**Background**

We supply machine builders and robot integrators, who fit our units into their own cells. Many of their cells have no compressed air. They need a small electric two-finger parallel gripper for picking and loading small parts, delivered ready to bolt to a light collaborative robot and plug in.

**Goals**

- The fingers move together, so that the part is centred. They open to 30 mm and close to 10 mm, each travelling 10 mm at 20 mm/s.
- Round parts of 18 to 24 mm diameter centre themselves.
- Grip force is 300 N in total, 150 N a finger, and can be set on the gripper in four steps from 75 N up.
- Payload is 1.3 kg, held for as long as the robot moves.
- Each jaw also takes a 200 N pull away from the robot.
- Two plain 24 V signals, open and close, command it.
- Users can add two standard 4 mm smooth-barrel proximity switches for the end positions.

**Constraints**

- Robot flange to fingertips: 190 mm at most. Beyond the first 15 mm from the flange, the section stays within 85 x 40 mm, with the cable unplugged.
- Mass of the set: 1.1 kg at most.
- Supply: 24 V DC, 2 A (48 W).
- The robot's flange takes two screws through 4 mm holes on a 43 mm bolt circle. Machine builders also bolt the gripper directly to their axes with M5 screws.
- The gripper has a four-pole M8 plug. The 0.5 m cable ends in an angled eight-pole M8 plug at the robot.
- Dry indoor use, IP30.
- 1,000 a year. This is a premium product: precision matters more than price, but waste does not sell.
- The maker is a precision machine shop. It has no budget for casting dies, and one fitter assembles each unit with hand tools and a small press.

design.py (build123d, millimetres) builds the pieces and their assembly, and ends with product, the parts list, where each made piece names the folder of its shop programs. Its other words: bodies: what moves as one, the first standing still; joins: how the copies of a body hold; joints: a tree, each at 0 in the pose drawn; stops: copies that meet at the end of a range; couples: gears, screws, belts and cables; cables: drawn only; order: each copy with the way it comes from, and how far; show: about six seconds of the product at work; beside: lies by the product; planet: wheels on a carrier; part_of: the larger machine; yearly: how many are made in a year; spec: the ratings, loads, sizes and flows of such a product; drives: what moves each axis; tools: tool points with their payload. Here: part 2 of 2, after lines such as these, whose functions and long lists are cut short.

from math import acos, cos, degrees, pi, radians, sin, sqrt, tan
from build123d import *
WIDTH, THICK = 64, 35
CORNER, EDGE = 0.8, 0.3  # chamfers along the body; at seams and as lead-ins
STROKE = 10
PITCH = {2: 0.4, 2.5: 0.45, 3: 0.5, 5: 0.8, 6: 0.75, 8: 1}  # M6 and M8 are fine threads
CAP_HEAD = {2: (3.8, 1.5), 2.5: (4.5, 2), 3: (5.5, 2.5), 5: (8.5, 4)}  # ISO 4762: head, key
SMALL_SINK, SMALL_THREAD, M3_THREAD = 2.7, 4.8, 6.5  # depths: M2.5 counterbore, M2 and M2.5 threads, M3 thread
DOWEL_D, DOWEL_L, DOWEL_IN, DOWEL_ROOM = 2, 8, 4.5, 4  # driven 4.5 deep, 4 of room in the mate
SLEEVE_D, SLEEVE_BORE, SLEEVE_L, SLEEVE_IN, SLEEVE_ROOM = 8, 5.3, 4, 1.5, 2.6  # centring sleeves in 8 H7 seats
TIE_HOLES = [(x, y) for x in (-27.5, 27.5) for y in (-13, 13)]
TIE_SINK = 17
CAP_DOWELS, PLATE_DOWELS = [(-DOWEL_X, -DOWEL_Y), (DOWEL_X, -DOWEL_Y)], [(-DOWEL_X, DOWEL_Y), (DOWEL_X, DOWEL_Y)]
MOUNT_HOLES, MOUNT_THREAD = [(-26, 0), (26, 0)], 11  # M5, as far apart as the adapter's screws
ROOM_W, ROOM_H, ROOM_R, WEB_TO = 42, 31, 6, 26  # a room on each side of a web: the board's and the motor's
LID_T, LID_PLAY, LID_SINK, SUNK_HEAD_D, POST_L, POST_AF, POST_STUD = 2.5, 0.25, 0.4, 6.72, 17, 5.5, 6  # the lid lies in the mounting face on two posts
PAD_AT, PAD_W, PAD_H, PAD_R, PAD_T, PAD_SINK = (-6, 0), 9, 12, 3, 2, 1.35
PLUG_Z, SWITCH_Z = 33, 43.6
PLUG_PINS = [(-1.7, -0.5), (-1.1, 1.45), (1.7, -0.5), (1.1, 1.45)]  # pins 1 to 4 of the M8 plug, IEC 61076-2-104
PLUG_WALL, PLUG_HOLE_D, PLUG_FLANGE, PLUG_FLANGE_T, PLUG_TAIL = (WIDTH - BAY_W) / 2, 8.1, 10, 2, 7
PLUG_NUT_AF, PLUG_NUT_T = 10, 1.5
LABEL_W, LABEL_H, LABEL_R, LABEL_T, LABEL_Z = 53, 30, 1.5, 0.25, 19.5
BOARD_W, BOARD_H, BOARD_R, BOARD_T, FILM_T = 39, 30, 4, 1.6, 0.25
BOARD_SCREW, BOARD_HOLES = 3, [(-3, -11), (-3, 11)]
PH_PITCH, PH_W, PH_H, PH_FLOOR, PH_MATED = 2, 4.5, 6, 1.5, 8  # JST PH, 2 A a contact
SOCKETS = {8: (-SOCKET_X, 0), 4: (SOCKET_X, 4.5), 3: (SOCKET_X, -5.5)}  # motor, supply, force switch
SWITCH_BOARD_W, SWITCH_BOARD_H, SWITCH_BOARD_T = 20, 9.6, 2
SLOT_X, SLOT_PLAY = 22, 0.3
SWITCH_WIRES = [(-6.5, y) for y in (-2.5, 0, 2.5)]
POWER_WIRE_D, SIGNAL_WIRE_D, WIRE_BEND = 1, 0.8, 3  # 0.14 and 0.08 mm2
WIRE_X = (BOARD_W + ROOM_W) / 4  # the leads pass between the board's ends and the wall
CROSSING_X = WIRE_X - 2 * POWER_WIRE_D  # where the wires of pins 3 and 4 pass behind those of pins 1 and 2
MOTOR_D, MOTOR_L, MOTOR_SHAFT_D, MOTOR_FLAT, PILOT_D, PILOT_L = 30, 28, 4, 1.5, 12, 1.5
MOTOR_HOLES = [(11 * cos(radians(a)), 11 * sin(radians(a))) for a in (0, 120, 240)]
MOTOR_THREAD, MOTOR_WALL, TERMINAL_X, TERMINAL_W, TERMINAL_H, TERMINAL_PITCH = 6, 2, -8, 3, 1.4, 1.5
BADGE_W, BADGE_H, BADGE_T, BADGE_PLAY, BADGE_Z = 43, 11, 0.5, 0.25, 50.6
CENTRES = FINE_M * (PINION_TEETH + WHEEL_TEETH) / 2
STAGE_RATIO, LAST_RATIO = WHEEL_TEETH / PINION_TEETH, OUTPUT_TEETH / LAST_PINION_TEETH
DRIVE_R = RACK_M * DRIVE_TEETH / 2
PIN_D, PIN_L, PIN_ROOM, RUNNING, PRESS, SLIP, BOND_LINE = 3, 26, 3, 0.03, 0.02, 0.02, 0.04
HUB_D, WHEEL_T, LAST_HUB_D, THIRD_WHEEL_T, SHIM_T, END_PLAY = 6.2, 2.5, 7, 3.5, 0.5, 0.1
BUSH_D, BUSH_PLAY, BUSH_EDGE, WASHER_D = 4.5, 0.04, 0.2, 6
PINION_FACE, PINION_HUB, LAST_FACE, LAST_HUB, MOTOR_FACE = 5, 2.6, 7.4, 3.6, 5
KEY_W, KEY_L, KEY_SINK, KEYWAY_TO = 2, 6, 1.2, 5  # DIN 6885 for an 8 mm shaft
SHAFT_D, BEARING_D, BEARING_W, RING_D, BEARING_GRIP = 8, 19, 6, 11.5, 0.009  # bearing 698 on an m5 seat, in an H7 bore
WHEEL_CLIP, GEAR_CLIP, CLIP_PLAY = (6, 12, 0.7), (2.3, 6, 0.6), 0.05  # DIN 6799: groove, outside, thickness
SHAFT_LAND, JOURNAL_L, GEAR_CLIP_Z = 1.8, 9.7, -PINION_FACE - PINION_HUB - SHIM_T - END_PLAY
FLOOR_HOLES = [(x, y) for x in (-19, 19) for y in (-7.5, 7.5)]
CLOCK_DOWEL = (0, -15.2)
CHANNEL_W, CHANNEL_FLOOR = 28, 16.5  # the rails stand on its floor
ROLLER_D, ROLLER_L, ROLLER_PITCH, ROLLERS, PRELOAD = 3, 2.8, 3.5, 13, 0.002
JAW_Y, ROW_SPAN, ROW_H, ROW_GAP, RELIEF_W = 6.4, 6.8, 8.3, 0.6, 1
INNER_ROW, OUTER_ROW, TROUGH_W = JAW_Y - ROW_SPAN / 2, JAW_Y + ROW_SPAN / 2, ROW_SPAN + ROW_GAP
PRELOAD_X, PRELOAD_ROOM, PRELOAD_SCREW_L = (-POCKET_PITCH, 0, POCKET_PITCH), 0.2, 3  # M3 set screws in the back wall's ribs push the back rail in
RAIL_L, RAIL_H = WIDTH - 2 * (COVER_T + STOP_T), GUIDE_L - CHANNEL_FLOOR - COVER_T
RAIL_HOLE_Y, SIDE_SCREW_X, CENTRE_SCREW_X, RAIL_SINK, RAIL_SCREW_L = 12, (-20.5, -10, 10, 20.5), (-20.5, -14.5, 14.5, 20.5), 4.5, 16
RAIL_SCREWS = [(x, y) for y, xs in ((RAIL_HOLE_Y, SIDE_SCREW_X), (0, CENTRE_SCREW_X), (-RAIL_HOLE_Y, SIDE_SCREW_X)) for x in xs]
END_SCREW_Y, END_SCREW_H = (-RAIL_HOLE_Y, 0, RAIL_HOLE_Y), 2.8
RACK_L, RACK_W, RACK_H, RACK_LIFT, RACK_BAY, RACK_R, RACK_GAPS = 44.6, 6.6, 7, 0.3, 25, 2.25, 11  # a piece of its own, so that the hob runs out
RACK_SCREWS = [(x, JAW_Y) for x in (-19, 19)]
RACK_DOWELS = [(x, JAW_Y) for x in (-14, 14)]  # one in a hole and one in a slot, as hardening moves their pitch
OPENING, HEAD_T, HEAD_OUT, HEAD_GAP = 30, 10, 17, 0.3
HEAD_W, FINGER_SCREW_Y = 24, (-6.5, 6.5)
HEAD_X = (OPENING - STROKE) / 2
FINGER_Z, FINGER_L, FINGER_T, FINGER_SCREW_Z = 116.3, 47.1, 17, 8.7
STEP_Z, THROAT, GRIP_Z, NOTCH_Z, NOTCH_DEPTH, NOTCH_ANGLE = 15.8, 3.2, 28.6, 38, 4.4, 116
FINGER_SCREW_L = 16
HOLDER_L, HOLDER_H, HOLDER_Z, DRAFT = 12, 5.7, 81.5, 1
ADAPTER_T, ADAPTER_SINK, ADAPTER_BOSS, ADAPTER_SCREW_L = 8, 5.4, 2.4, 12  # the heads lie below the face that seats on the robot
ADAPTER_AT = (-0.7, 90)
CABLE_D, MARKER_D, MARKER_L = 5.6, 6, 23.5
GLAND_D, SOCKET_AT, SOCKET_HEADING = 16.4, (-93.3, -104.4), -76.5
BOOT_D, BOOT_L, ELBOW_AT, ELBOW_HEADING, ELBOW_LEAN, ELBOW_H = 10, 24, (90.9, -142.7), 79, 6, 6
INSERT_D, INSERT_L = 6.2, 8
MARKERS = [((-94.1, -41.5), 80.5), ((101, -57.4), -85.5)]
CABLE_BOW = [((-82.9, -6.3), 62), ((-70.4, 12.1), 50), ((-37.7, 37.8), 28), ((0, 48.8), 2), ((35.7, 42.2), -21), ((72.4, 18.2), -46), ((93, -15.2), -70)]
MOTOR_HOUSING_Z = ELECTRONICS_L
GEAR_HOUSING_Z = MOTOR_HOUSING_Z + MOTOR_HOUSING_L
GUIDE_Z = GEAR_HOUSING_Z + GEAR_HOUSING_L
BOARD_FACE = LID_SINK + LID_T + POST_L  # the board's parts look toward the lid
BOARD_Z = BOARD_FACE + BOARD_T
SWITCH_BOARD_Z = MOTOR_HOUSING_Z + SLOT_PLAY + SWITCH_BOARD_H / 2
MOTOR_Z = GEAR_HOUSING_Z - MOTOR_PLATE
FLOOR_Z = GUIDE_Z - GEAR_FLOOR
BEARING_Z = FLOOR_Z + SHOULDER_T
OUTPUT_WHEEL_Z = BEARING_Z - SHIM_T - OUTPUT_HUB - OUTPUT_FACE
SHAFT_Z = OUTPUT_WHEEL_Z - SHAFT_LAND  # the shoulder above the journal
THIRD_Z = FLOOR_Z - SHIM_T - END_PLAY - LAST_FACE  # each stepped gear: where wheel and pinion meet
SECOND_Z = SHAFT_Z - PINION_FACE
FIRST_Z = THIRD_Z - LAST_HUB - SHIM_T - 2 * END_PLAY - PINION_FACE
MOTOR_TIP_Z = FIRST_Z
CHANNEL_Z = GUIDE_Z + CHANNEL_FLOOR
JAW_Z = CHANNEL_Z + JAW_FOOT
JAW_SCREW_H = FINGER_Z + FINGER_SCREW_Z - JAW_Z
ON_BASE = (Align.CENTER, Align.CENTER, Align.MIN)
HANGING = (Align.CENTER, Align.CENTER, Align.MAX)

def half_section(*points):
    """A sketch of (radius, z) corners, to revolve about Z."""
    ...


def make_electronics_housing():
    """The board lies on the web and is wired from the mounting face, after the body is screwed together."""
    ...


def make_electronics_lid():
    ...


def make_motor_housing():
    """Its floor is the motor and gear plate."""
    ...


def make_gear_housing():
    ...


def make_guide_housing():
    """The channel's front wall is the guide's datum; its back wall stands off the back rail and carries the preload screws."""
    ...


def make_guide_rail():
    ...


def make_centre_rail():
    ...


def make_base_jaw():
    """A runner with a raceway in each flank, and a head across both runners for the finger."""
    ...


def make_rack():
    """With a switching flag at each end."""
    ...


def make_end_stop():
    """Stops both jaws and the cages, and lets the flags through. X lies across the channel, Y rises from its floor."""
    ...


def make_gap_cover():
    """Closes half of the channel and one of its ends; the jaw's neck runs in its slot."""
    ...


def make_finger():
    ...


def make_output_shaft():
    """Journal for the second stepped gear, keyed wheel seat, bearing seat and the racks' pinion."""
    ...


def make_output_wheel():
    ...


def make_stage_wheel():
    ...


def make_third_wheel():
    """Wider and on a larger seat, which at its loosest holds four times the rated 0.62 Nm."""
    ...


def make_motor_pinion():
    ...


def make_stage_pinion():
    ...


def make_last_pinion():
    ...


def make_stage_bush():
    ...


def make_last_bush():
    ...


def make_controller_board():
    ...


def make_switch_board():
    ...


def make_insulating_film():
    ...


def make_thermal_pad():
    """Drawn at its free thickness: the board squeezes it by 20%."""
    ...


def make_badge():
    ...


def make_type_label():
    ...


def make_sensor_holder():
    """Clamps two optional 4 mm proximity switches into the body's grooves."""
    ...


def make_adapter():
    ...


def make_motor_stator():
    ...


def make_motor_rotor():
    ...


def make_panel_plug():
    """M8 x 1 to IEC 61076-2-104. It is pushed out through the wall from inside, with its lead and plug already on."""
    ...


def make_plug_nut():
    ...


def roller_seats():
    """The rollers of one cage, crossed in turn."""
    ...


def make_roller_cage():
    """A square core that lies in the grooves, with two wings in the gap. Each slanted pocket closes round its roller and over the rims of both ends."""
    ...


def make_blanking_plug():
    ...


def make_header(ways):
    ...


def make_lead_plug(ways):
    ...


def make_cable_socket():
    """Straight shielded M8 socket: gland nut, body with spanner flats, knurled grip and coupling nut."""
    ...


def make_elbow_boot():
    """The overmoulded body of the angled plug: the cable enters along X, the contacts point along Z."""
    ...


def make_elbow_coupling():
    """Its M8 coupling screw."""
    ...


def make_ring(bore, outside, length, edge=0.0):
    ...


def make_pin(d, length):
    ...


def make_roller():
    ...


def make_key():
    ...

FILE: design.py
def make_clip(groove, outside, thick):
    with BuildPart() as clip:
        with BuildSketch():
            Circle(outside / 2)
            Circle(groove / 2, mode=Mode.SUBTRACT)
            Rectangle(outside, 0.6 * groove, align=(Align.MIN, Align.CENTER), mode=Mode.SUBTRACT)
        extrude(amount=thick)
    return clip.part


def screw(d, length, head_d, head_h, crown, key):
    with BuildPart() as part:
        Cylinder(head_d / 2, head_h, align=ON_BASE)
        fillet(part.edges().group_by(Axis.Z)[-1], crown)
        Cylinder(d / 2, length, align=HANGING)
        chamfer(part.edges().group_by(Axis.Z)[0], 0.12 * d)
        with BuildSketch(Plane.XY.offset(head_h)):
            if key:
                RegularPolygon(key / 2, 6, major_radius=False)
            else:
                Rectangle(d / 4, 2 * head_d)
        extrude(amount=-0.55 * head_h, mode=Mode.SUBTRACT)
    return part.part


def make_cap_screw(d, length):
    return screw(d, length, CAP_HEAD[d][0], d, d / 8, CAP_HEAD[d][1])


def make_end_screw():
    return screw(2, 6, 4, 1.6, 0.85, 1.3)


def make_preload_screw():
    with BuildPart() as part:
        Cylinder(3 / 2, PRELOAD_SCREW_L, align=HANGING)
        chamfer(part.edges().group_by(Axis.Z)[0], 0.36)
        with BuildSketch():
            RegularPolygon(1.5 / 2, 6, major_radius=False)
        extrude(amount=-1.2, mode=Mode.SUBTRACT)
    return part.part


def make_lid_screw():
    with BuildPart() as part:
        shank, head = BOARD_SCREW / 2, SUNK_HEAD_D / 2
        revolve(half_section((0, 0), (head, 0), (shank, shank - head), (shank, -7.7), (shank - 0.3, -8), (0, -8)), Axis.Z)
        with BuildSketch():
            RegularPolygon(2 / 2, 6, major_radius=False)
        extrude(amount=-1.3, mode=Mode.SUBTRACT)
    return part.part


def make_board_post():
    with BuildPart() as post:
        with BuildSketch():
            RegularPolygon(POST_AF / 2, 6, major_radius=False)
        extrude(amount=POST_L)
        Cylinder(BOARD_SCREW / 2, POST_STUD, align=HANGING)
        chamfer(post.edges().group_by(Axis.Z)[0], EDGE)
        with Locations((0, 0, POST_L)):
            Hole(BOARD_SCREW / 2, POST_L / 2)
    return post.part


def make_finger_screw():
    return screw(5, FINGER_SCREW_L, 9.5, 3, 1.5, None)



GRIPPER = Pos(0, 0, THICK / 2) * Rot(90, 0, 0)
TO_JAWS, TO_MOUNT, UP, DOWN, RIGHT, LEFT = [0, -1, 0], [0, 1, 0], [0, 0, 1], [0, 0, -1], [1, 0, 0], [-1, 0, 0]
FLIP, OUTWARD, ON_FRONT = Rot(180, 0, 0), Plane.YZ.location, Rot(-90, 0, 0)
SIDES = [GRIPPER, GRIPPER * Rot(0, 0, 180)]  # right, left
JAWS = [side * Pos(STROKE / 2, 0, JAW_Z) for side in SIDES]
# A jaw's two rows mirror each other
ROWS = [side * Pos(STROKE / 4, y, CHANNEL_Z + ROW_H) * Rot(0, 0, turn) for side in SIDES for y, turn in ((OUTER_ROW, 0), (INNER_ROW, 180))]
ROLLER_PLACES = [row * seat for row in ROWS for seat in roller_seats()]
BOARD = GRIPPER * Pos(0, 0, BOARD_Z) * FLIP
ADAPTER = Pos(*ADAPTER_AT, ADAPTER_BOSS)
SOCKET = Pos(*SOCKET_AT, GLAND_D / 2) * Rot(0, 0, SOCKET_HEADING) * OUTWARD
ELBOW = Pos(*ELBOW_AT, BOOT_D / 2 + 0.1) * Rot(0, 0, ELBOW_HEADING) * Rot(ELBOW_LEAN, 0, 0)

OUTPUT_TURN = 90 - degrees(STROKE / 2 / DRIVE_R)
THIRD_TURN = -OUTPUT_TURN * LAST_RATIO
SECOND_TURN = -THIRD_TURN * STAGE_RATIO
FIRST_TURN = -SECOND_TURN * STAGE_RATIO
MOTOR_TURN = -FIRST_TURN * STAGE_RATIO


def at(x, y, z, turn=0.0):
    return GRIPPER * Pos(x, y, z) * Rot(0, 0, turn)


def point(x, y, z):
    return list(at(x, y, z).position)


def heading(angle):
    return [cos(radians(angle)), sin(radians(angle)), 0]


def copies(name, first, last):
    return [f"{name}-{k}" for k in range(first, last + 1)]


def contact(ways, k):
    """Where contact k of the socket with so many ways lies on the board."""
    x, y = SOCKETS[ways]
    return x, y + PH_PITCH * (k - (ways - 1) / 2)


def wire(d, colour, ways, k, *stations):
    """From its stations through the web's window, past the board's end, and in a loop under the lid into its plug."""
    (x, y), r, top = contact(ways, k), WIRE_BEND, BOARD_FACE - PH_MATED
    side = 1 if x > 0 else -1
    turn = top - 1.5 * r
    tail = [((side * WIRE_X, -y, BOARD_Z), TO_MOUNT), ((side * WIRE_X, -y, turn), TO_MOUNT), ((side * (WIRE_X - r), -y, turn - r), [-side, 0, 0]),
            ((side * (WIRE_X - 2 * r), -y, turn), TO_JAWS), ((x, -y, top), TO_JAWS)]
    return {"d": d, "finish": f"{colour} plastic", "through": [["body", point(*p), way] for p, way in (*stations, *tail)]}


def motor_wire(k, colour):
    y, z = -contact(8, k)[1], MOTOR_Z - MOTOR_L - TERMINAL_H / 2
    return wire(POWER_WIRE_D, colour, 8, k, ((TERMINAL_X - TERMINAL_W / 2, y * TERMINAL_PITCH / PH_PITCH, z), LEFT),
                ((WIRE_BEND - WIRE_X, y, z), LEFT), ((-WIRE_X, y, z - WIRE_BEND), TO_MOUNT))


def supply_wire(k, colour):
    """From pin k + 1 of the panel plug to the contact of the same number on the board."""
    (y, z), lane, r = PLUG_PINS[k], -contact(4, k)[1], WIDTH / 2 - PLUG_TAIL - WIRE_X
    if y < 0:
        bend = (WIRE_X, lane, PLUG_Z + z - r), TO_MOUNT
    else:
        bend = (CROSSING_X, (y + lane) / 2, PLUG_Z + z - r), list((Vector(TO_MOUNT) + Vector(DOWN)).normalized())
    return wire(POWER_WIRE_D, colour, 4, k, ((WIDTH / 2 - PLUG_TAIL, y, PLUG_Z + z), LEFT), bend)


def switch_wire(k, colour):
    (y, z), face, r = SWITCH_WIRES[k], SLOT_X - SWITCH_BOARD_T / 2, WIRE_BEND + (len(SWITCH_WIRES) - 1 - k) * 1.5 * SIGNAL_WIRE_D
    return wire(SIGNAL_WIRE_D, colour, 3, k, ((face, -y, SWITCH_BOARD_Z - z), LEFT), ((face - r, -y, SWITCH_BOARD_Z - z - r), TO_MOUNT),
                ((WIRE_X, -contact(3, k)[1], WEB_TO), TO_MOUNT))


if __name__ == "__main__":
    rail, jaw, rack, finger, cage = make_guide_rail(), make_base_jaw(), make_rack(), make_finger(), make_roller_cage()
    stop, cover, wheel, pinion, roller = make_end_stop(), make_gap_cover(), make_stage_wheel(), make_stage_pinion(), make_roller()
    dowel, sleeve = make_pin(DOWEL_D, DOWEL_L), make_ring(SLEEVE_BORE, SLEEVE_D - SLIP, SLEEVE_L, 0.2)
    bush, contact_pin, preload_screw = make_stage_bush(), make_pin(0.7, 3), make_preload_screw()
    outer_ring, inner_ring = make_ring(RING_D + 0.1, BEARING_D, BEARING_W), make_ring(SHAFT_D, RING_D, BEARING_W)
    small_screw, rail_screw, floor_screw, tie_screw = make_cap_screw(2.5, 8), make_cap_screw(2, RAIL_SCREW_L), make_cap_screw(3, 8), make_cap_screw(3, 50)
    post, lid_screw = make_board_post(), make_lid_screw()
    adapter_screw, end_screw, finger_screw = make_cap_screw(5, ADAPTER_SCREW_L), make_end_screw(), make_finger_screw()
    first, second, third = at(-CENTRES, 0, FIRST_Z, FIRST_TURN), at(0, 0, SECOND_Z, SECOND_TURN), at(-CENTRES, 0, THIRD_Z, THIRD_TURN)
    sockets = {ways: BOARD * Pos(x, y, BOARD_T) for ways, (x, y) in SOCKETS.items()}

    assembly = Compound(children=[
        at(0, 0, 0) * make_electronics_housing(),  # Electronics housing-1
        at(0, 0, MOTOR_HOUSING_Z) * make_motor_housing(),  # Motor housing-1
        at(0, 0, GEAR_HOUSING_Z) * make_gear_housing(),  # Gear housing-1
        at(0, 0, GUIDE_Z) * make_guide_housing(),  # Guide housing-1
        *[at(x, y, TIE_SINK) * FLIP * tie_screw for x, y in TIE_HOLES],  # Housing screw
        *[at(x, y, FLOOR_Z) * FLIP * floor_screw for x, y in FLOOR_HOLES],  # Guide screw
        *[at(x, y, z + DOWEL_IN - DOWEL_L) * dowel for z, pair in ((MOTOR_HOUSING_Z, CAP_DOWELS), (GEAR_HOUSING_Z, PLATE_DOWELS)) for x, y in pair],  # Housing dowel
        at(*CLOCK_DOWEL, GUIDE_Z + DOWEL_IN - DOWEL_L) * dowel,  # Housing dowel-5

        *[side * Pos(0, 0, CHANNEL_Z) * rail for side in SIDES],  # Guide rail
        at(0, 0, CHANNEL_Z) * make_centre_rail(),  # Centre rail-1
        *[at(x, y, GUIDE_Z + RAIL_SINK) * FLIP * rail_screw for x, y in RAIL_SCREWS],  # Rail screw
        *[at(x, -CHANNEL_W / 2 - PRELOAD_SCREW_L, CHANNEL_Z + ROW_H) * ON_FRONT * FLIP * preload_screw for x in PRELOAD_X],  # Preload screw
        *[row * cage for row in ROWS],  # Roller cage
        *[place * roller for place in ROLLER_PLACES],  # Roller
        *[side * Pos(RAIL_L / 2, 0, CHANNEL_Z) * OUTWARD * stop for side in SIDES],  # End stop
        *[side * Pos(0, 0, CHANNEL_Z) * cover for side in SIDES],  # Gap cover
        *[side * Pos(WIDTH / 2, y, CHANNEL_Z + END_SCREW_H) * OUTWARD * end_screw for side in SIDES for y in END_SCREW_Y],  # End screw

        *[place * jaw for place in JAWS],  # Base jaw
        *[place * Pos(0, 0, -RACK_H) * rack for place in JAWS],  # Rack
        *[place * Pos(x, y, DOWEL_IN - DOWEL_L) * dowel for place in JAWS for x, y in RACK_DOWELS],  # Rack dowel
        *[place * Pos(x, y, SMALL_SINK - RACK_H) * FLIP * small_screw for place in JAWS for x, y in RACK_SCREWS],  # Rack screw
        *[side * Pos(OPENING / 2, 0, FINGER_Z) * finger for side in SIDES],  # Finger
        *[place * Pos(HEAD_X + HEAD_T + SLEEVE_IN - SLEEVE_L, y, JAW_SCREW_H) * OUTWARD * sleeve for place in JAWS for y in FINGER_SCREW_Y],  # Finger sleeve
        *[place * Pos(HEAD_X + FINGER_T, y, JAW_SCREW_H) * OUTWARD * finger_screw for place in JAWS for y in FINGER_SCREW_Y],  # Finger screw

        at(0, 0, SHAFT_Z, OUTPUT_TURN) * make_output_shaft(),  # Output pinion shaft-1
        *[at(0, 0, BEARING_Z + k * BEARING_W) * outer_ring for k in range(2)],  # Bearing outer ring
        *[at(0, 0, BEARING_Z + k * BEARING_W) * inner_ring for k in range(2)],  # Bearing inner ring
        at(0, 0, BEARING_Z - SHIM_T) * make_ring(SHAFT_D + 0.1, 10, SHIM_T),  # Wheel shim-1
        at(0, 0, OUTPUT_WHEEL_Z, OUTPUT_TURN) * make_output_wheel(),  # Output wheel-1
        at(0, 0, OUTPUT_WHEEL_Z + KEY_L / 2, OUTPUT_TURN) * Pos(SHAFT_D / 2 - KEY_SINK, 0, 0) * make_key(),  # Key-1
        at(0, 0, OUTPUT_WHEEL_Z, 180) * FLIP * make_clip(*WHEEL_CLIP),  # Wheel clip-1
        at(-CENTRES, 0, GUIDE_Z - EDGE - PIN_L) * make_pin(PIN_D, PIN_L),  # Gear pin-1
        *[place * pinion for place in (first, second)],  # Stage pinion
        third * make_last_pinion(),  # Last pinion-1
        *[place * Pos(0, 0, -WHEEL_T) * wheel for place in (first, second)],  # Stage wheel
        third * Pos(0, 0, -THIRD_WHEEL_T) * make_third_wheel(),  # Third wheel-1
        at(-CENTRES, 0, FLOOR_Z - SHIM_T) * make_ring(PIN_D + 0.1, WASHER_D, SHIM_T),  # Thrust washer-1
        *[place * Pos(0, 0, -PINION_HUB) * bush for place in (first, second)],  # Gear bush
        third * Pos(0, 0, -LAST_HUB) * make_last_bush(),  # Last gear bush-1
        at(0, 0, SHAFT_Z + GEAR_CLIP_Z, 180) * FLIP * make_clip(*GEAR_CLIP),  # Gear clip-1
        at(0, 0, MOTOR_Z) * make_motor_stator(),  # Motor stator-1
        at(0, 0, MOTOR_Z, MOTOR_TURN) * make_motor_rotor(),  # Motor rotor-1
        at(0, 0, MOTOR_TIP_Z, MOTOR_TURN) * FLIP * make_motor_pinion(),  # Motor pinion-1
        *[at(x, y, GEAR_HOUSING_Z - SMALL_SINK) * small_screw for x, y in MOTOR_HOLES],  # Motor screw

        BOARD * make_controller_board(),  # Controller board-1
        BOARD * Pos(0, 0, -FILM_T) * make_insulating_film(),  # Insulating film-1
        BOARD * Pos(*PAD_AT, -FILM_T - PAD_SINK) * make_thermal_pad(),  # Thermal pad-1
        *[BOARD * Pos(x, y, BOARD_T) * post for x, y in BOARD_HOLES],  # Board post
        BOARD * Pos(0, 0, BOARD_T + POST_L) * make_electronics_lid(),  # Electronics lid-1
        *[BOARD * Pos(x, y, BOARD_T + POST_L + LID_T) * lid_screw for x, y in BOARD_HOLES],  # Lid screw
        sockets[8] * make_header(8),  # Motor header-1
        sockets[4] * make_header(4),  # Supply header-1
        sockets[3] * make_header(3),  # Switch header-1
        sockets[8] * make_lead_plug(8),  # Motor lead plug-1
        sockets[4] * make_lead_plug(4),  # Supply lead plug-1
        sockets[3] * make_lead_plug(3),  # Switch lead plug-1
        at(SLOT_X - SWITCH_BOARD_T / 2, 0, SWITCH_BOARD_Z) * FLIP * OUTWARD * make_switch_board(),  # Switch board-1
        at(WIDTH / 2, 0, PLUG_Z) * OUTWARD * make_panel_plug(),  # Panel plug-1
        at(WIDTH / 2, 0, PLUG_Z) * OUTWARD * make_plug_nut(),  # Panel plug nut-1
        at(WIDTH / 2, 0, SWITCH_Z) * OUTWARD * make_blanking_plug(),  # Blanking plug-1
        at(WIDTH / 2, 0, HOLDER_Z) * Rot(0, 90, 0) * make_sensor_holder(),  # Sensor holder-1
        at(WIDTH / 2 + HOLDER_H - SMALL_SINK, 0, HOLDER_Z) * OUTWARD * small_screw,  # Holder screw-1
        at(0, THICK / 2 - BADGE_T, BADGE_Z) * ON_FRONT * make_badge(),  # Badge-1
        at(0, THICK / 2, LABEL_Z) * ON_FRONT * make_type_label(),  # Type label-1

        ADAPTER * make_adapter(),  # Adapter-1
        *[Pos(*ADAPTER_AT) * Pos(x, y, ADAPTER_SCREW_L) * adapter_screw for x, y in MOUNT_HOLES],  # Adapter screw
        SOCKET * make_cable_socket(),  # Cable socket-1
        ELBOW * make_elbow_boot(),  # Angled plug-1
        ELBOW * Pos(0, 0, ELBOW_H) * make_elbow_coupling(),  # Angled plug coupling-1
        *[ELBOW * place * Pos(0, 0, ELBOW_H + INSERT_L) * contact_pin for place in (Pos(), *PolarLocations(1.9, 7))],  # Angled plug contact
        *[Pos(*p, MARKER_D / 2) * Rot(0, 0, a) * OUTWARD * Pos(0, 0, -MARKER_L / 2) * make_ring(CABLE_D, MARKER_D, MARKER_L) for p, a in MARKERS],  # Cable marker
    ])


MOTOR = "brushless DC servomotor 24 V 10 W with 3.3 V Hall sensors, 30 x 28, 26 mNm at 3300 rpm"
ANGLED_PLUG = "angled M8 plug, 8 poles, moulded onto 0.5 m of PUR cable"
SILVER, BLACK = "#dcd9d2 anodised aluminium", "#3a4043 anodised aluminium"
GEAR_STEEL = "case-hardening steel 16MnCr5"
CAGE = "crossed roller cage, acetal, with 13 captive rollers 3 x 2.8 at pitch 3.5"
STEPPED_GEARS = {"first gear": ["Stage pinion-1", "Stage wheel-1", "Gear bush-1"], "second gear": ["Stage pinion-2", "Stage wheel-2", "Gear bush-2"],
                 "third gear": ["Last pinion-1", "Third wheel-1", "Last gear bush-1"]}
# Each cage with its jaw, the y of its row, and its travel
CAGES = [("front cage", 1, OUTER_ROW, -STROKE / 2), ("front inner cage", 1, INNER_ROW, -STROKE / 2),
         ("back cage", 2, -OUTER_ROW, STROKE / 2), ("back inner cage", 2, -INNER_ROW, STROKE / 2)]
JAW_NAMES = {1: "right jaw", 2: "left jaw"}
LEADS = {"Motor": 8, "Supply": 4, "Switch": 3}
RACK_RATIO = radians(DRIVE_R)  # mm of jaw travel for a degree of the pinion


def jaw_copies(k):
    return [f"{name}-{k}" for name in ("Base jaw", "Rack", "Finger")] + [
        copy for name in ("Rack dowel", "Rack screw", "Finger sleeve", "Finger screw") for copy in copies(name, 2 * k - 1, 2 * k)]


def row_rollers(k):
    return copies("Roller", ROLLERS * (k - 1) + 1, ROLLERS * k)


def put(what, way, travel):
    return {"put": [what] if isinstance(what, str) else what, "from": way, "travel": travel}


def group(name, base, *steps):
    return {"group": name, "steps": [{"put": [base] if isinstance(base, str) else base}, *steps]}


def spindle(name, x, z):
    return {"name": name, "type": "hinge", "on": "body", "moves": name, "at": point(x, 0, z), "axis": TO_JAWS}


def slide(name, y, travel):
    return {"name": name, "type": "slide", "on": "body", "moves": name, "at": point(0, y, CHANNEL_Z + ROW_H), "axis": RIGHT, "range": sorted([0, travel])}


def roller_joint(n):
    plane, name = Plane(ROLLER_PLACES[n]), f"roller {n + 1}"
    return {"name": name, "type": "hinge", "on": CAGES[n // ROLLERS][0], "moves": name, "at": list(plane.origin), "axis": list(plane.z_dir)}


def roller_couple(n):
    _, k, y, _ = CAGES[n // ROLLERS]
    sense = 1 if y > (JAW_Y if k == 1 else -JAW_Y) else -1
    return {"follows": f"roller {n + 1}", "drive": JAW_NAMES[k], "ratio": degrees(sense / ROLLER_D), "between": [f"Roller-{n + 1}", f"Base jaw-{k}"],
            "friction": True, "planet": True}


product = {
    "name": "Electric parallel gripper, size 64, with cobot adapter and cable",
    "yearly": 1000,
    "pieces": {
        "Electronics housing": {"folder": "electronics_housing", "material": "aluminium 7075-T6", "finish": SILVER},
        "Electronics lid": {"folder": "electronics_lid", "material": "aluminium 5052-H32", "finish": SILVER},
        "Motor housing": {"folder": "motor_housing", "material": "aluminium 7075-T6", "finish": SILVER},
        "Gear housing": {"folder": "gear_housing", "material": "aluminium 7075-T6", "finish": "#c6c2ba anodised aluminium"},
        "Guide housing": {"folder": "guide_housing", "material": "aluminium 7075-T6", "finish": BLACK},
        "Guide rail": {"folder": "guide_rail", "material": GEAR_STEEL, "finish": "steel"},
        "Centre rail": {"folder": "centre_rail", "material": GEAR_STEEL, "finish": "steel"},
        "Base jaw": {"folder": "base_jaw", "material": GEAR_STEEL, "finish": "blackened steel"},
        "Rack": {"folder": "rack", "material": GEAR_STEEL, "finish": "steel"},
        "End stop": {"folder": "end_stop", "material": "stainless spring steel 301", "finish": "stainless steel"},
        "Gap cover": {"folder": "gap_cover", "material": "stainless steel 304", "finish": "stainless steel"},
        "Finger": {"folder": "finger", "material": "aluminium 6061-T6", "finish": BLACK},
        "Output pinion shaft": {"folder": "output_shaft", "material": GEAR_STEEL, "finish": "steel"},
        "Output wheel": {"folder": "output_wheel", "material": GEAR_STEEL, "finish": "steel"},
        "Stage wheel": {"folder": "stage_wheel", "material": GEAR_STEEL, "finish": "steel"},
        "Third wheel": {"folder": "third_wheel", "material": GEAR_STEEL, "finish": "steel"},
        "Stage pinion": {"folder": "stage_pinion", "material": GEAR_STEEL, "finish": "steel"},
        "Last pinion": {"folder": "last_pinion", "material": GEAR_STEEL, "finish": "steel"},
        "Gear bush": {"folder": "gear_bush", "material": "phosphor bronze", "finish": "bronze"},
        "Last gear bush": {"folder": "last_gear_bush", "material": "phosphor bronze", "finish": "bronze"},
        "Motor pinion": {"folder": "motor_pinion", "material": "alloy steel 42CrMo4", "finish": "steel"},
        "Controller board": {"folder": "controller_board", "material": "FR4", "finish": "green plastic"},
        "Switch board": {"folder": "switch_board", "material": "FR4", "finish": "green plastic"},
        "Insulating film": {"folder": "insulating_film", "material": "PET", "finish": "white plastic"},
        "Thermal pad": {"folder": "thermal_pad", "material": "silicone", "finish": "grey rubber"},
        "Badge": {"folder": "badge", "material": "PET", "finish": "#1468a8 plastic"},
        "Type label": {"folder": "type_label", "material": "PET", "finish": "#cfcdc7 plastic"},
        "Sensor holder": {"folder": "sensor_holder", "material": "acetal (POM)", "finish": "#3a4043 plastic"},
        "Adapter": {"folder": "adapter", "material": "aluminium 6061-T6", "finish": BLACK},

        "Motor stator": {"bought": MOTOR, "finish": "black paint", "grams": 80,
                         "threads": [{"male": False, "d": 2.5, "pitch": PITCH[2.5], "from": [x, y, 0], "to": [x, y, -MOTOR_THREAD]} for x, y in MOTOR_HOLES]},
        "Motor rotor": {"bought": MOTOR, "finish": "steel", "grams": 20},
        "Bearing outer ring": {"bought": "BEARING 698"},
        "Bearing inner ring": {"bought": "BEARING 698"},
        "Roller cage": {"bought": CAGE, "material": "acetal (POM)", "finish": "white plastic"},
        "Roller": {"bought": CAGE, "material": "bearing steel 100Cr6", "finish": "steel"},
        "Gear pin": {"bought": "hardened ground pin ISO 8734 3 x 26", "material": "bearing steel 100Cr6", "finish": "steel"},
        "Key": {"bought": "parallel key DIN 6885 B 2 x 2 x 6", "material": "steel C45", "finish": "steel"},
        "Thrust washer": {"bought": "bronze thrust washer 3 x 6 x 0.5", "material": "phosphor bronze", "finish": "bronze"},
        "Wheel shim": {"bought": "shim washer 8 x 10 x 0.5", "material": "spring steel", "finish": "steel"},
        "Wheel clip": {"bought": "DIN6799 6"},
        "Gear clip": {"bought": "DIN6799 2.3"},
        **{name: {"bought": "ISO2338 2x8"} for name in ("Housing dowel", "Rack dowel")},
        **{name: {"bought": "ISO4762 M2.5x8"} for name in ("Rack screw", "Motor screw", "Holder screw")},
        "Finger sleeve": {"bought": "ground centring sleeve 8 f7 x 5.3 x 4", "material": "steel C45", "finish": "steel"},
        "Housing screw": {"bought": "ISO4762 M3x50"},
        "Guide screw": {"bought": "ISO4762 M3x8"},
        "Rail screw": {"bought": "ISO4762 M2x16"},
        "Preload screw": {"bought": "ISO4026 M3x3"},
        "Board post": {"bought": "hexagon spacer M3 x 17, male and female", "material": "brass C360", "finish": "nickel",
                       "threads": [{"male": True, "d": BOARD_SCREW, "pitch": PITCH[BOARD_SCREW], "from": [0, 0, 0], "to": [0, 0, -POST_STUD]},
                                   {"male": False, "d": BOARD_SCREW, "pitch": PITCH[BOARD_SCREW], "from": [0, 0, POST_L], "to": [0, 0, POST_L / 2]}]},
        "Lid screw": {"bought": "ISO10642 M3x8", "finish": "stainless steel"},
        "Adapter screw": {"bought": "ISO4762 M5x12", "finish": "stainless steel"},
        "End screw": {"bought": "ISO7045 M2x6", "finish": "stainless steel"},
        "Finger screw": {"bought": "pan head screw ISO 1580 M5 x 16", "material": "bolt steel 23MnB4", "finish": "zinc steel",
                         "threads": [{"male": True, "d": 5, "pitch": PITCH[5], "from": [0, 0, 0], "to": [0, 0, -FINGER_SCREW_L]}]},
        **{f"{name} header": {"bought": f"JST PH connector, {ways} ways, 2 A", "material": "PA6", "finish": "white plastic"} for name, ways in LEADS.items()},
        **{f"{name} lead plug": {"bought": f"JST PH connector, {ways} ways, 2 A", "material": "PA6", "finish": "white plastic"} for name, ways in LEADS.items()},
        "Panel plug": {"bought": "M8 panel plug for rear mounting, 4 poles, 30 V 4 A, with leads", "finish": "nickel", "grams": 5,
                       "threads": [{"male": True, "d": 8, "pitch": PITCH[8], "from": [0, 0, 6.2], "to": [0, 0, -2]}]},
        "Panel plug nut": {"bought": "flat panel nut M8 x 1", "material": "brass C360", "finish": "nickel",
                           "threads": [{"male": False, "d": 8, "pitch": PITCH[8], "from": [0, 0, 0], "to": [0, 0, PLUG_NUT_T]}]},
        "Blanking plug": {"bought": "slotted blanking plug M6 x 0.75", "material": "PA6", "finish": "light grey plastic",
                          "threads": [{"male": True, "d": 6, "pitch": PITCH[6], "from": [0, 0, 0], "to": [0, 0, -3]}]},
        "Cable socket": {"bought": "straight shielded M8 cable socket, 4 poles, 30 V 4 A", "finish": "nickel", "grams": 28},
        "Angled plug": {"bought": ANGLED_PLUG, "finish": "black plastic", "grams": 4},
        "Angled plug coupling": {"bought": ANGLED_PLUG, "finish": "nickel", "grams": 3},
        "Angled plug contact": {"bought": ANGLED_PLUG, "material": "brass C360", "finish": "gold"},
        "Cable marker": {"bought": "heat-shrink marker sleeve 6 x 24", "material": "PVC", "finish": "white plastic"},
    },
    "bodies": {
        "body": ["Electronics housing-1"],
        "right jaw": jaw_copies(1),
        "left jaw": jaw_copies(2),
        **{name: [f"Roller cage-{row}"] for row, (name, *_) in enumerate(CAGES, 1)},
        **{f"roller {n}": [f"Roller-{n}"] for n in range(1, len(ROLLER_PLACES) + 1)},
        "output pinion": ["Output pinion shaft-1", "Output wheel-1", "Key-1", "Wheel shim-1", "Wheel clip-1", "Gear clip-1", *copies("Bearing inner ring", 1, 2)],
        **STEPPED_GEARS,
        "motor": ["Motor rotor-1", "Motor pinion-1"],
    },
    "joins": [
        # The dowels are m6 in H7: a drive fit, lighter than a press, and each is shut in between two blind holes
        *[[f"Housing dowel-{k}", housing, "press"] for k, housing in enumerate(["Motor housing-1"] * 2 + ["Gear housing-1"] * 2 + ["Guide housing-1"], 1)],
        *[[f"Rack dowel-{k}", f"Base jaw-{(k + 1) // 2}", "press"] for k in range(1, 5)],
        *[[f"Bearing inner ring-{k}", "Output pinion shaft-1", "press"] for k in (1, 2)],
        ["Gear pin-1", "Gear housing-1", "press"],
        *[[wheel, pinion, "press"] for pinion, wheel, _ in STEPPED_GEARS.values()],
        *[[bush, pinion, "glue"] for pinion, _, bush in STEPPED_GEARS.values()],  # retaining compound; the flange takes the thrust
        ["Motor pinion-1", "Motor rotor-1", "glue"],  # the flat drives; retaining compound keeps it on
        *[[f"{name} header-1", "Controller board-1", "solder"] for name in LEADS],
        ["Thermal pad-1", "Electronics housing-1", "glue"],  # its adhesive back
        ["Badge-1", "Motor housing-1", "glue"],
        ["Type label-1", "Electronics housing-1", "glue"],
    ],
    "joints": [
        slide("right jaw", JAW_Y, -STROKE),
        slide("left jaw", -JAW_Y, STROKE),
        *[slide(name, y, travel) for name, _, y, travel in CAGES],
        spindle("output pinion", 0, BEARING_Z + BEARING_W),
        spindle("third gear", -CENTRES, THIRD_Z),
        spindle("second gear", 0, SECOND_Z),
        spindle("first gear", -CENTRES, FIRST_Z),
        spindle("motor", 0, MOTOR_Z),
        *[roller_joint(n) for n in range(len(ROLLER_PLACES))],
    ],
    "stops": [
        {"joint": "right jaw", "at": 0, "between": ["Base jaw-1", "End stop-1"]},
        {"joint": "right jaw", "at": -STROKE, "between": ["Base jaw-1", "End stop-2"]},
        {"joint": "left jaw", "at": 0, "between": ["Base jaw-2", "End stop-2"]},
        {"joint": "left jaw", "at": STROKE, "between": ["Base jaw-2", "End stop-1"]},
    ],

    # Listed from the driven jaw back to the motor; the power runs the other way, and the pinion drives both racks alike
    "couples": [
        {"follows": "output pinion", "drive": "right jaw", "ratio": -1 / RACK_RATIO, "between": ["Output pinion shaft-1", "Rack-1"]},
        {"follows": "left jaw", "drive": "output pinion", "ratio": RACK_RATIO, "between": ["Rack-2", "Output pinion shaft-1"]},
        {"follows": "third gear", "drive": "output pinion", "ratio": -LAST_RATIO, "between": ["Last pinion-1", "Output wheel-1"]},
        {"follows": "second gear", "drive": "third gear", "ratio": -STAGE_RATIO, "between": ["Stage pinion-2", "Third wheel-1"]},
        {"follows": "first gear", "drive": "second gear", "ratio": -STAGE_RATIO, "between": ["Stage pinion-1", "Stage wheel-2"]},
        {"follows": "motor", "drive": "first gear", "ratio": -STAGE_RATIO, "between": ["Motor pinion-1", "Stage wheel-1"]},
        *[{"follows": name, "drive": JAW_NAMES[k], "ratio": 0.5, "between": [row_rollers(row)[ROLLERS // 2], f"Base jaw-{k}"], "friction": True, "planet": True}
          for row, (name, k, *_) in enumerate(CAGES, 1)],
        *[roller_couple(n) for n in range(len(ROLLER_PLACES))],
    ],
    # 26 mNm (0.51 A) x 91.5 x 70% on a pitch radius of 5.4 gives 308 N, the sum of both jaws; the controller holds 300.
    # Should the controller hang, the bridge's own limit of 0.63 A keeps the force under 390 N.
    # Closing on a rigid part at full speed, the rotor's momentum lifts the force to about 840 N for a moment; teeth, key, seats and guide are sized for that.
    # The controller is to close at a speed in proportion to the force setting, so that this blow falls with it (210 N at 75 N),
    # and to count Hall edges and creep over the last 0.3 before each end stop.
    "drives": [{"joint": "right jaw", "by": ["Motor stator-1", "Motor rotor-1"], "rated": 300, "peak": 300, "speed": 20, "brake": False}],
    "tools": [{"on": "Finger-1", "at": point(OPENING / 2, 0, FINGER_Z + NOTCH_Z), "payload_kg": 1.3}],
    # Rails: 24 V, 0.15 A nominal and 0.66 A at most (the robot's socket gives 2), by the set's cable, the panel plug (pins 1, 3), J1, F1 (0.75 A) and D1;
    #   3.3 V, 20 mA, from regulator U3 behind R14, for microcontroller U2, amplifier U4, the Hall sensors and the thermistor.
    # Motor phases: bridge U1 (2.5 A), by J2 pins 4 to 6 and three motor wires. Hall sensors: U2, by its other pins and five motor wires.
    # Motor current: shunt R1 and U4 give U2 5 V an ampere. U1's comparator chops it at 0.63 A (5 W in the winding) whatever U2 does.
    # Open and close signals: panel plug pins 2 and 4, by J1 and a divider each, to U2. Force switch: three wires, by J3, to U2.
    # The optional proximity switches have leads of their own to the robot's inputs.
    # There is no brake, fan or stop button: the robot's stop circuit cuts the 24 V.
    "cables": [
        {"d": CABLE_D, "finish": "#4a5558 rubber", "through": [
            ["body", list(SOCKET.position), heading(SOCKET_HEADING + 180)],
            *[["body", list(Vector(*MARKERS[0][0], MARKER_D / 2) + Vector(heading(MARKERS[0][1])) * k * MARKER_L / 2), heading(MARKERS[0][1])] for k in (-1, 1)],
            *[["body", [*p, MARKER_D / 2], heading(a)] for p, a in CABLE_BOW],
            *[["body", list(Vector(*MARKERS[1][0], MARKER_D / 2) + Vector(heading(MARKERS[1][1])) * k * MARKER_L / 2), heading(MARKERS[1][1])] for k in (-1, 1)],
            ["body", list((ELBOW * Pos(BOOT_L, 0, 0)).position), heading(ELBOW_HEADING + 180)]]},
        *[supply_wire(k, colour) for k, colour in enumerate(("brown", "white", "blue", "black"))],
        *[motor_wire(k, colour) for k, colour in enumerate(("yellow", "green", "grey", "white", "black", "red", "blue", "orange"))],
        *[switch_wire(k, colour) for k, colour in enumerate(("yellow", "blue", "green"))],
    ],
    # The gripper's screws and the panel plug's nut are set with medium thread locker; gears and rollers are greased.
    # The front rail is screwed tight against its wall. The centre and back rails stay loose, 0.2 back, while jaws and cages slide in;
    #   the end stops line up their ends, the preload screws close all four rows to 0.002 a roller, and then their screws are tightened.
    # The switch board gets a dab of silicone in its slots. All three leads come with their plugs on, and hang out through the web's windows
    #   until the board is in. On the robot, the adapter goes onto the gripper first; its flange screws are then reached along the gripper's faces.
    "order": [
        *[group(f"jaw {k}", f"Base jaw-{k}", put(copies("Rack dowel", 2 * k - 1, 2 * k), TO_MOUNT, 10), put(f"Rack-{k}", TO_MOUNT, 10),
                put(copies("Rack screw", 2 * k - 1, 2 * k), TO_MOUNT, 15)) for k in (1, 2)],
        group("output shaft", "Output pinion shaft-1", *[put([f"Bearing outer ring-{k}", f"Bearing inner ring-{k}"], TO_MOUNT, 35) for k in (2, 1)]),
        group("gear case", "Gear housing-1", put("Gear pin-1", TO_JAWS, 45), put(copies("Housing dowel", 3, 4), TO_MOUNT, 10), put("@output shaft", TO_JAWS, 35),
              put("Wheel shim-1", TO_MOUNT, 30), put("Key-1", TO_MOUNT, 30), put("Output wheel-1", TO_MOUNT, 30),
              {"put": ["Wheel clip-1"], "path": [[12, 0, 0], [0, 25, 0]]}),
        *[group(name, pinion, put(wheel, TO_MOUNT, 6), put(bush, TO_MOUNT, 15)) for name, (pinion, wheel, bush) in STEPPED_GEARS.items()],
        group("motor", ["Motor stator-1", "Motor rotor-1"], put("Motor pinion-1", TO_JAWS, 8)),
        group("motor case", "Motor housing-1", put(copies("Housing dowel", 1, 2), TO_MOUNT, 10), put("@motor", TO_MOUNT, 35),
              put(copies("Motor screw", 1, 3), TO_JAWS, 20), put("Switch board-1", TO_MOUNT, 25)),
        group("controller", "Controller board-1", put([f"{name} header-1" for name in LEADS], TO_MOUNT, 10)),
        group("electronics case", "Electronics housing-1", {"put": ["Panel plug-1"], "path": [[-14, 0, 0], [0, -15, 0]]}, put("Panel plug nut-1", RIGHT, 12),
              put("Thermal pad-1", TO_MOUNT, 25), put("Insulating film-1", TO_MOUNT, 25)),

        {"put": ["Guide housing-1"]},
        put("Housing dowel-5", TO_MOUNT, 10),
        put([*copies("Guide rail", 1, 2), "Centre rail-1"], TO_JAWS, 15), put(copies("Rail screw", 1, len(RAIL_SCREWS)), TO_MOUNT, 25),
        put(["@jaw 1", "@jaw 2"], TO_JAWS, 25),
        *[put([f"Roller cage-{row}", *row_rollers(row)], RIGHT if k == 1 else LEFT, 65) for row, (_, k, *_) in enumerate(CAGES, 1)],
        put("End stop-1", RIGHT, 10), put("Gap cover-1", RIGHT, 35), put(copies("End screw", 1, 3), RIGHT, 10),
        put("End stop-2", LEFT, 10), put("Gap cover-2", LEFT, 35), put(copies("End screw", 4, 6), LEFT, 10),
        put(copies("Preload screw", 1, len(PRELOAD_X)), DOWN, 10),
        put("@gear case", TO_MOUNT, 25), put(copies("Guide screw", 1, 4), TO_MOUNT, 35),
        put("Thrust washer-1", TO_MOUNT, 30), put("@third gear", TO_MOUNT, 30), put("@second gear", TO_MOUNT, 20),
        {"put": ["Gear clip-1"], "path": [[8, 0, 0], [0, 15, 0]]},
        put("@first gear", TO_MOUNT, 20),
        put("@motor case", TO_MOUNT, 15), put("@electronics case", TO_MOUNT, 20), put(copies("Housing screw", 1, 4), TO_MOUNT, 70),
        put("@controller", TO_MOUNT, 25), put(copies("Board post", 1, 2), TO_MOUNT, 30), put([f"{name} lead plug-1" for name in LEADS], TO_MOUNT, 25),
        put("Electronics lid-1", TO_MOUNT, 10), put(copies("Lid screw", 1, 2), TO_MOUNT, 15),
        put("Blanking plug-1", RIGHT, 15), put("Sensor holder-1", RIGHT, 15), put("Holder screw-1", RIGHT, 15),
        put(["Badge-1", "Type label-1"], UP, 5),
        *[step for k, way in ((1, RIGHT), (2, LEFT)) for step in (
            put(copies("Finger sleeve", 2 * k - 1, 2 * k), way, 20), put(f"Finger-{k}", way, 30), put(copies("Finger screw", 2 * k - 1, 2 * k), way, 30))],
        put("Adapter-1", UP, 40), put(copies("Adapter screw", 1, 2), UP, 40),
        put(copies("Cable marker", 1, 2), UP, 40), put("Cable socket-1", UP, 40),
        put(["Angled plug-1", "Angled plug coupling-1", *copies("Angled plug contact", 1, 8)], UP, 40),
    ],
    "show": [
        {"move": {"right jaw": -STROKE}, "seconds": 1.5}, {"move": {"right jaw": -STROKE}, "seconds": 1}, {"move": {"right jaw": 0}, "seconds": 1.5},
        {"move": {"right jaw": -STROKE}, "seconds": 0.5}, {"move": {"right jaw": -STROKE}, "seconds": 1}, {"move": {"right jaw": 0}, "seconds": 0.5},
    ],
    "beside": ["Adapter-1", *copies("Adapter screw", 1, 2)],
    "part_of": "collaborative robot arm",
    "spec": {
        "grams": 970, "volts": 24, "watts": 48, "ip": 30,
        "work": [{"drive": "right jaw", "by": "motor", "out": "left jaw", "travel": STROKE, "newtons": 150, "rated": 300}],
        "loads": [{"on": "Finger-1", "newtons": 150, "way": RIGHT, "at": point(OPENING / 2 + NOTCH_DEPTH, 0, FINGER_Z + NOTCH_Z)},
                  {"on": "Finger-2", "newtons": 150, "way": LEFT, "at": point(-OPENING / 2 - NOTCH_DEPTH, 0, FINGER_Z + NOTCH_Z)},
                  {"joint": "right jaw", "newtons": 300},
                  {"on": "Base jaw-1", "newtons": 200, "way": TO_JAWS, "at": point(OPENING / 2 + HEAD_T, 0, JAW_Z + JAW_SCREW_H)}],
        "mates": [["Electronics housing-1", "M5"], ["Adapter-1", "PCD 43"]],
    },
}
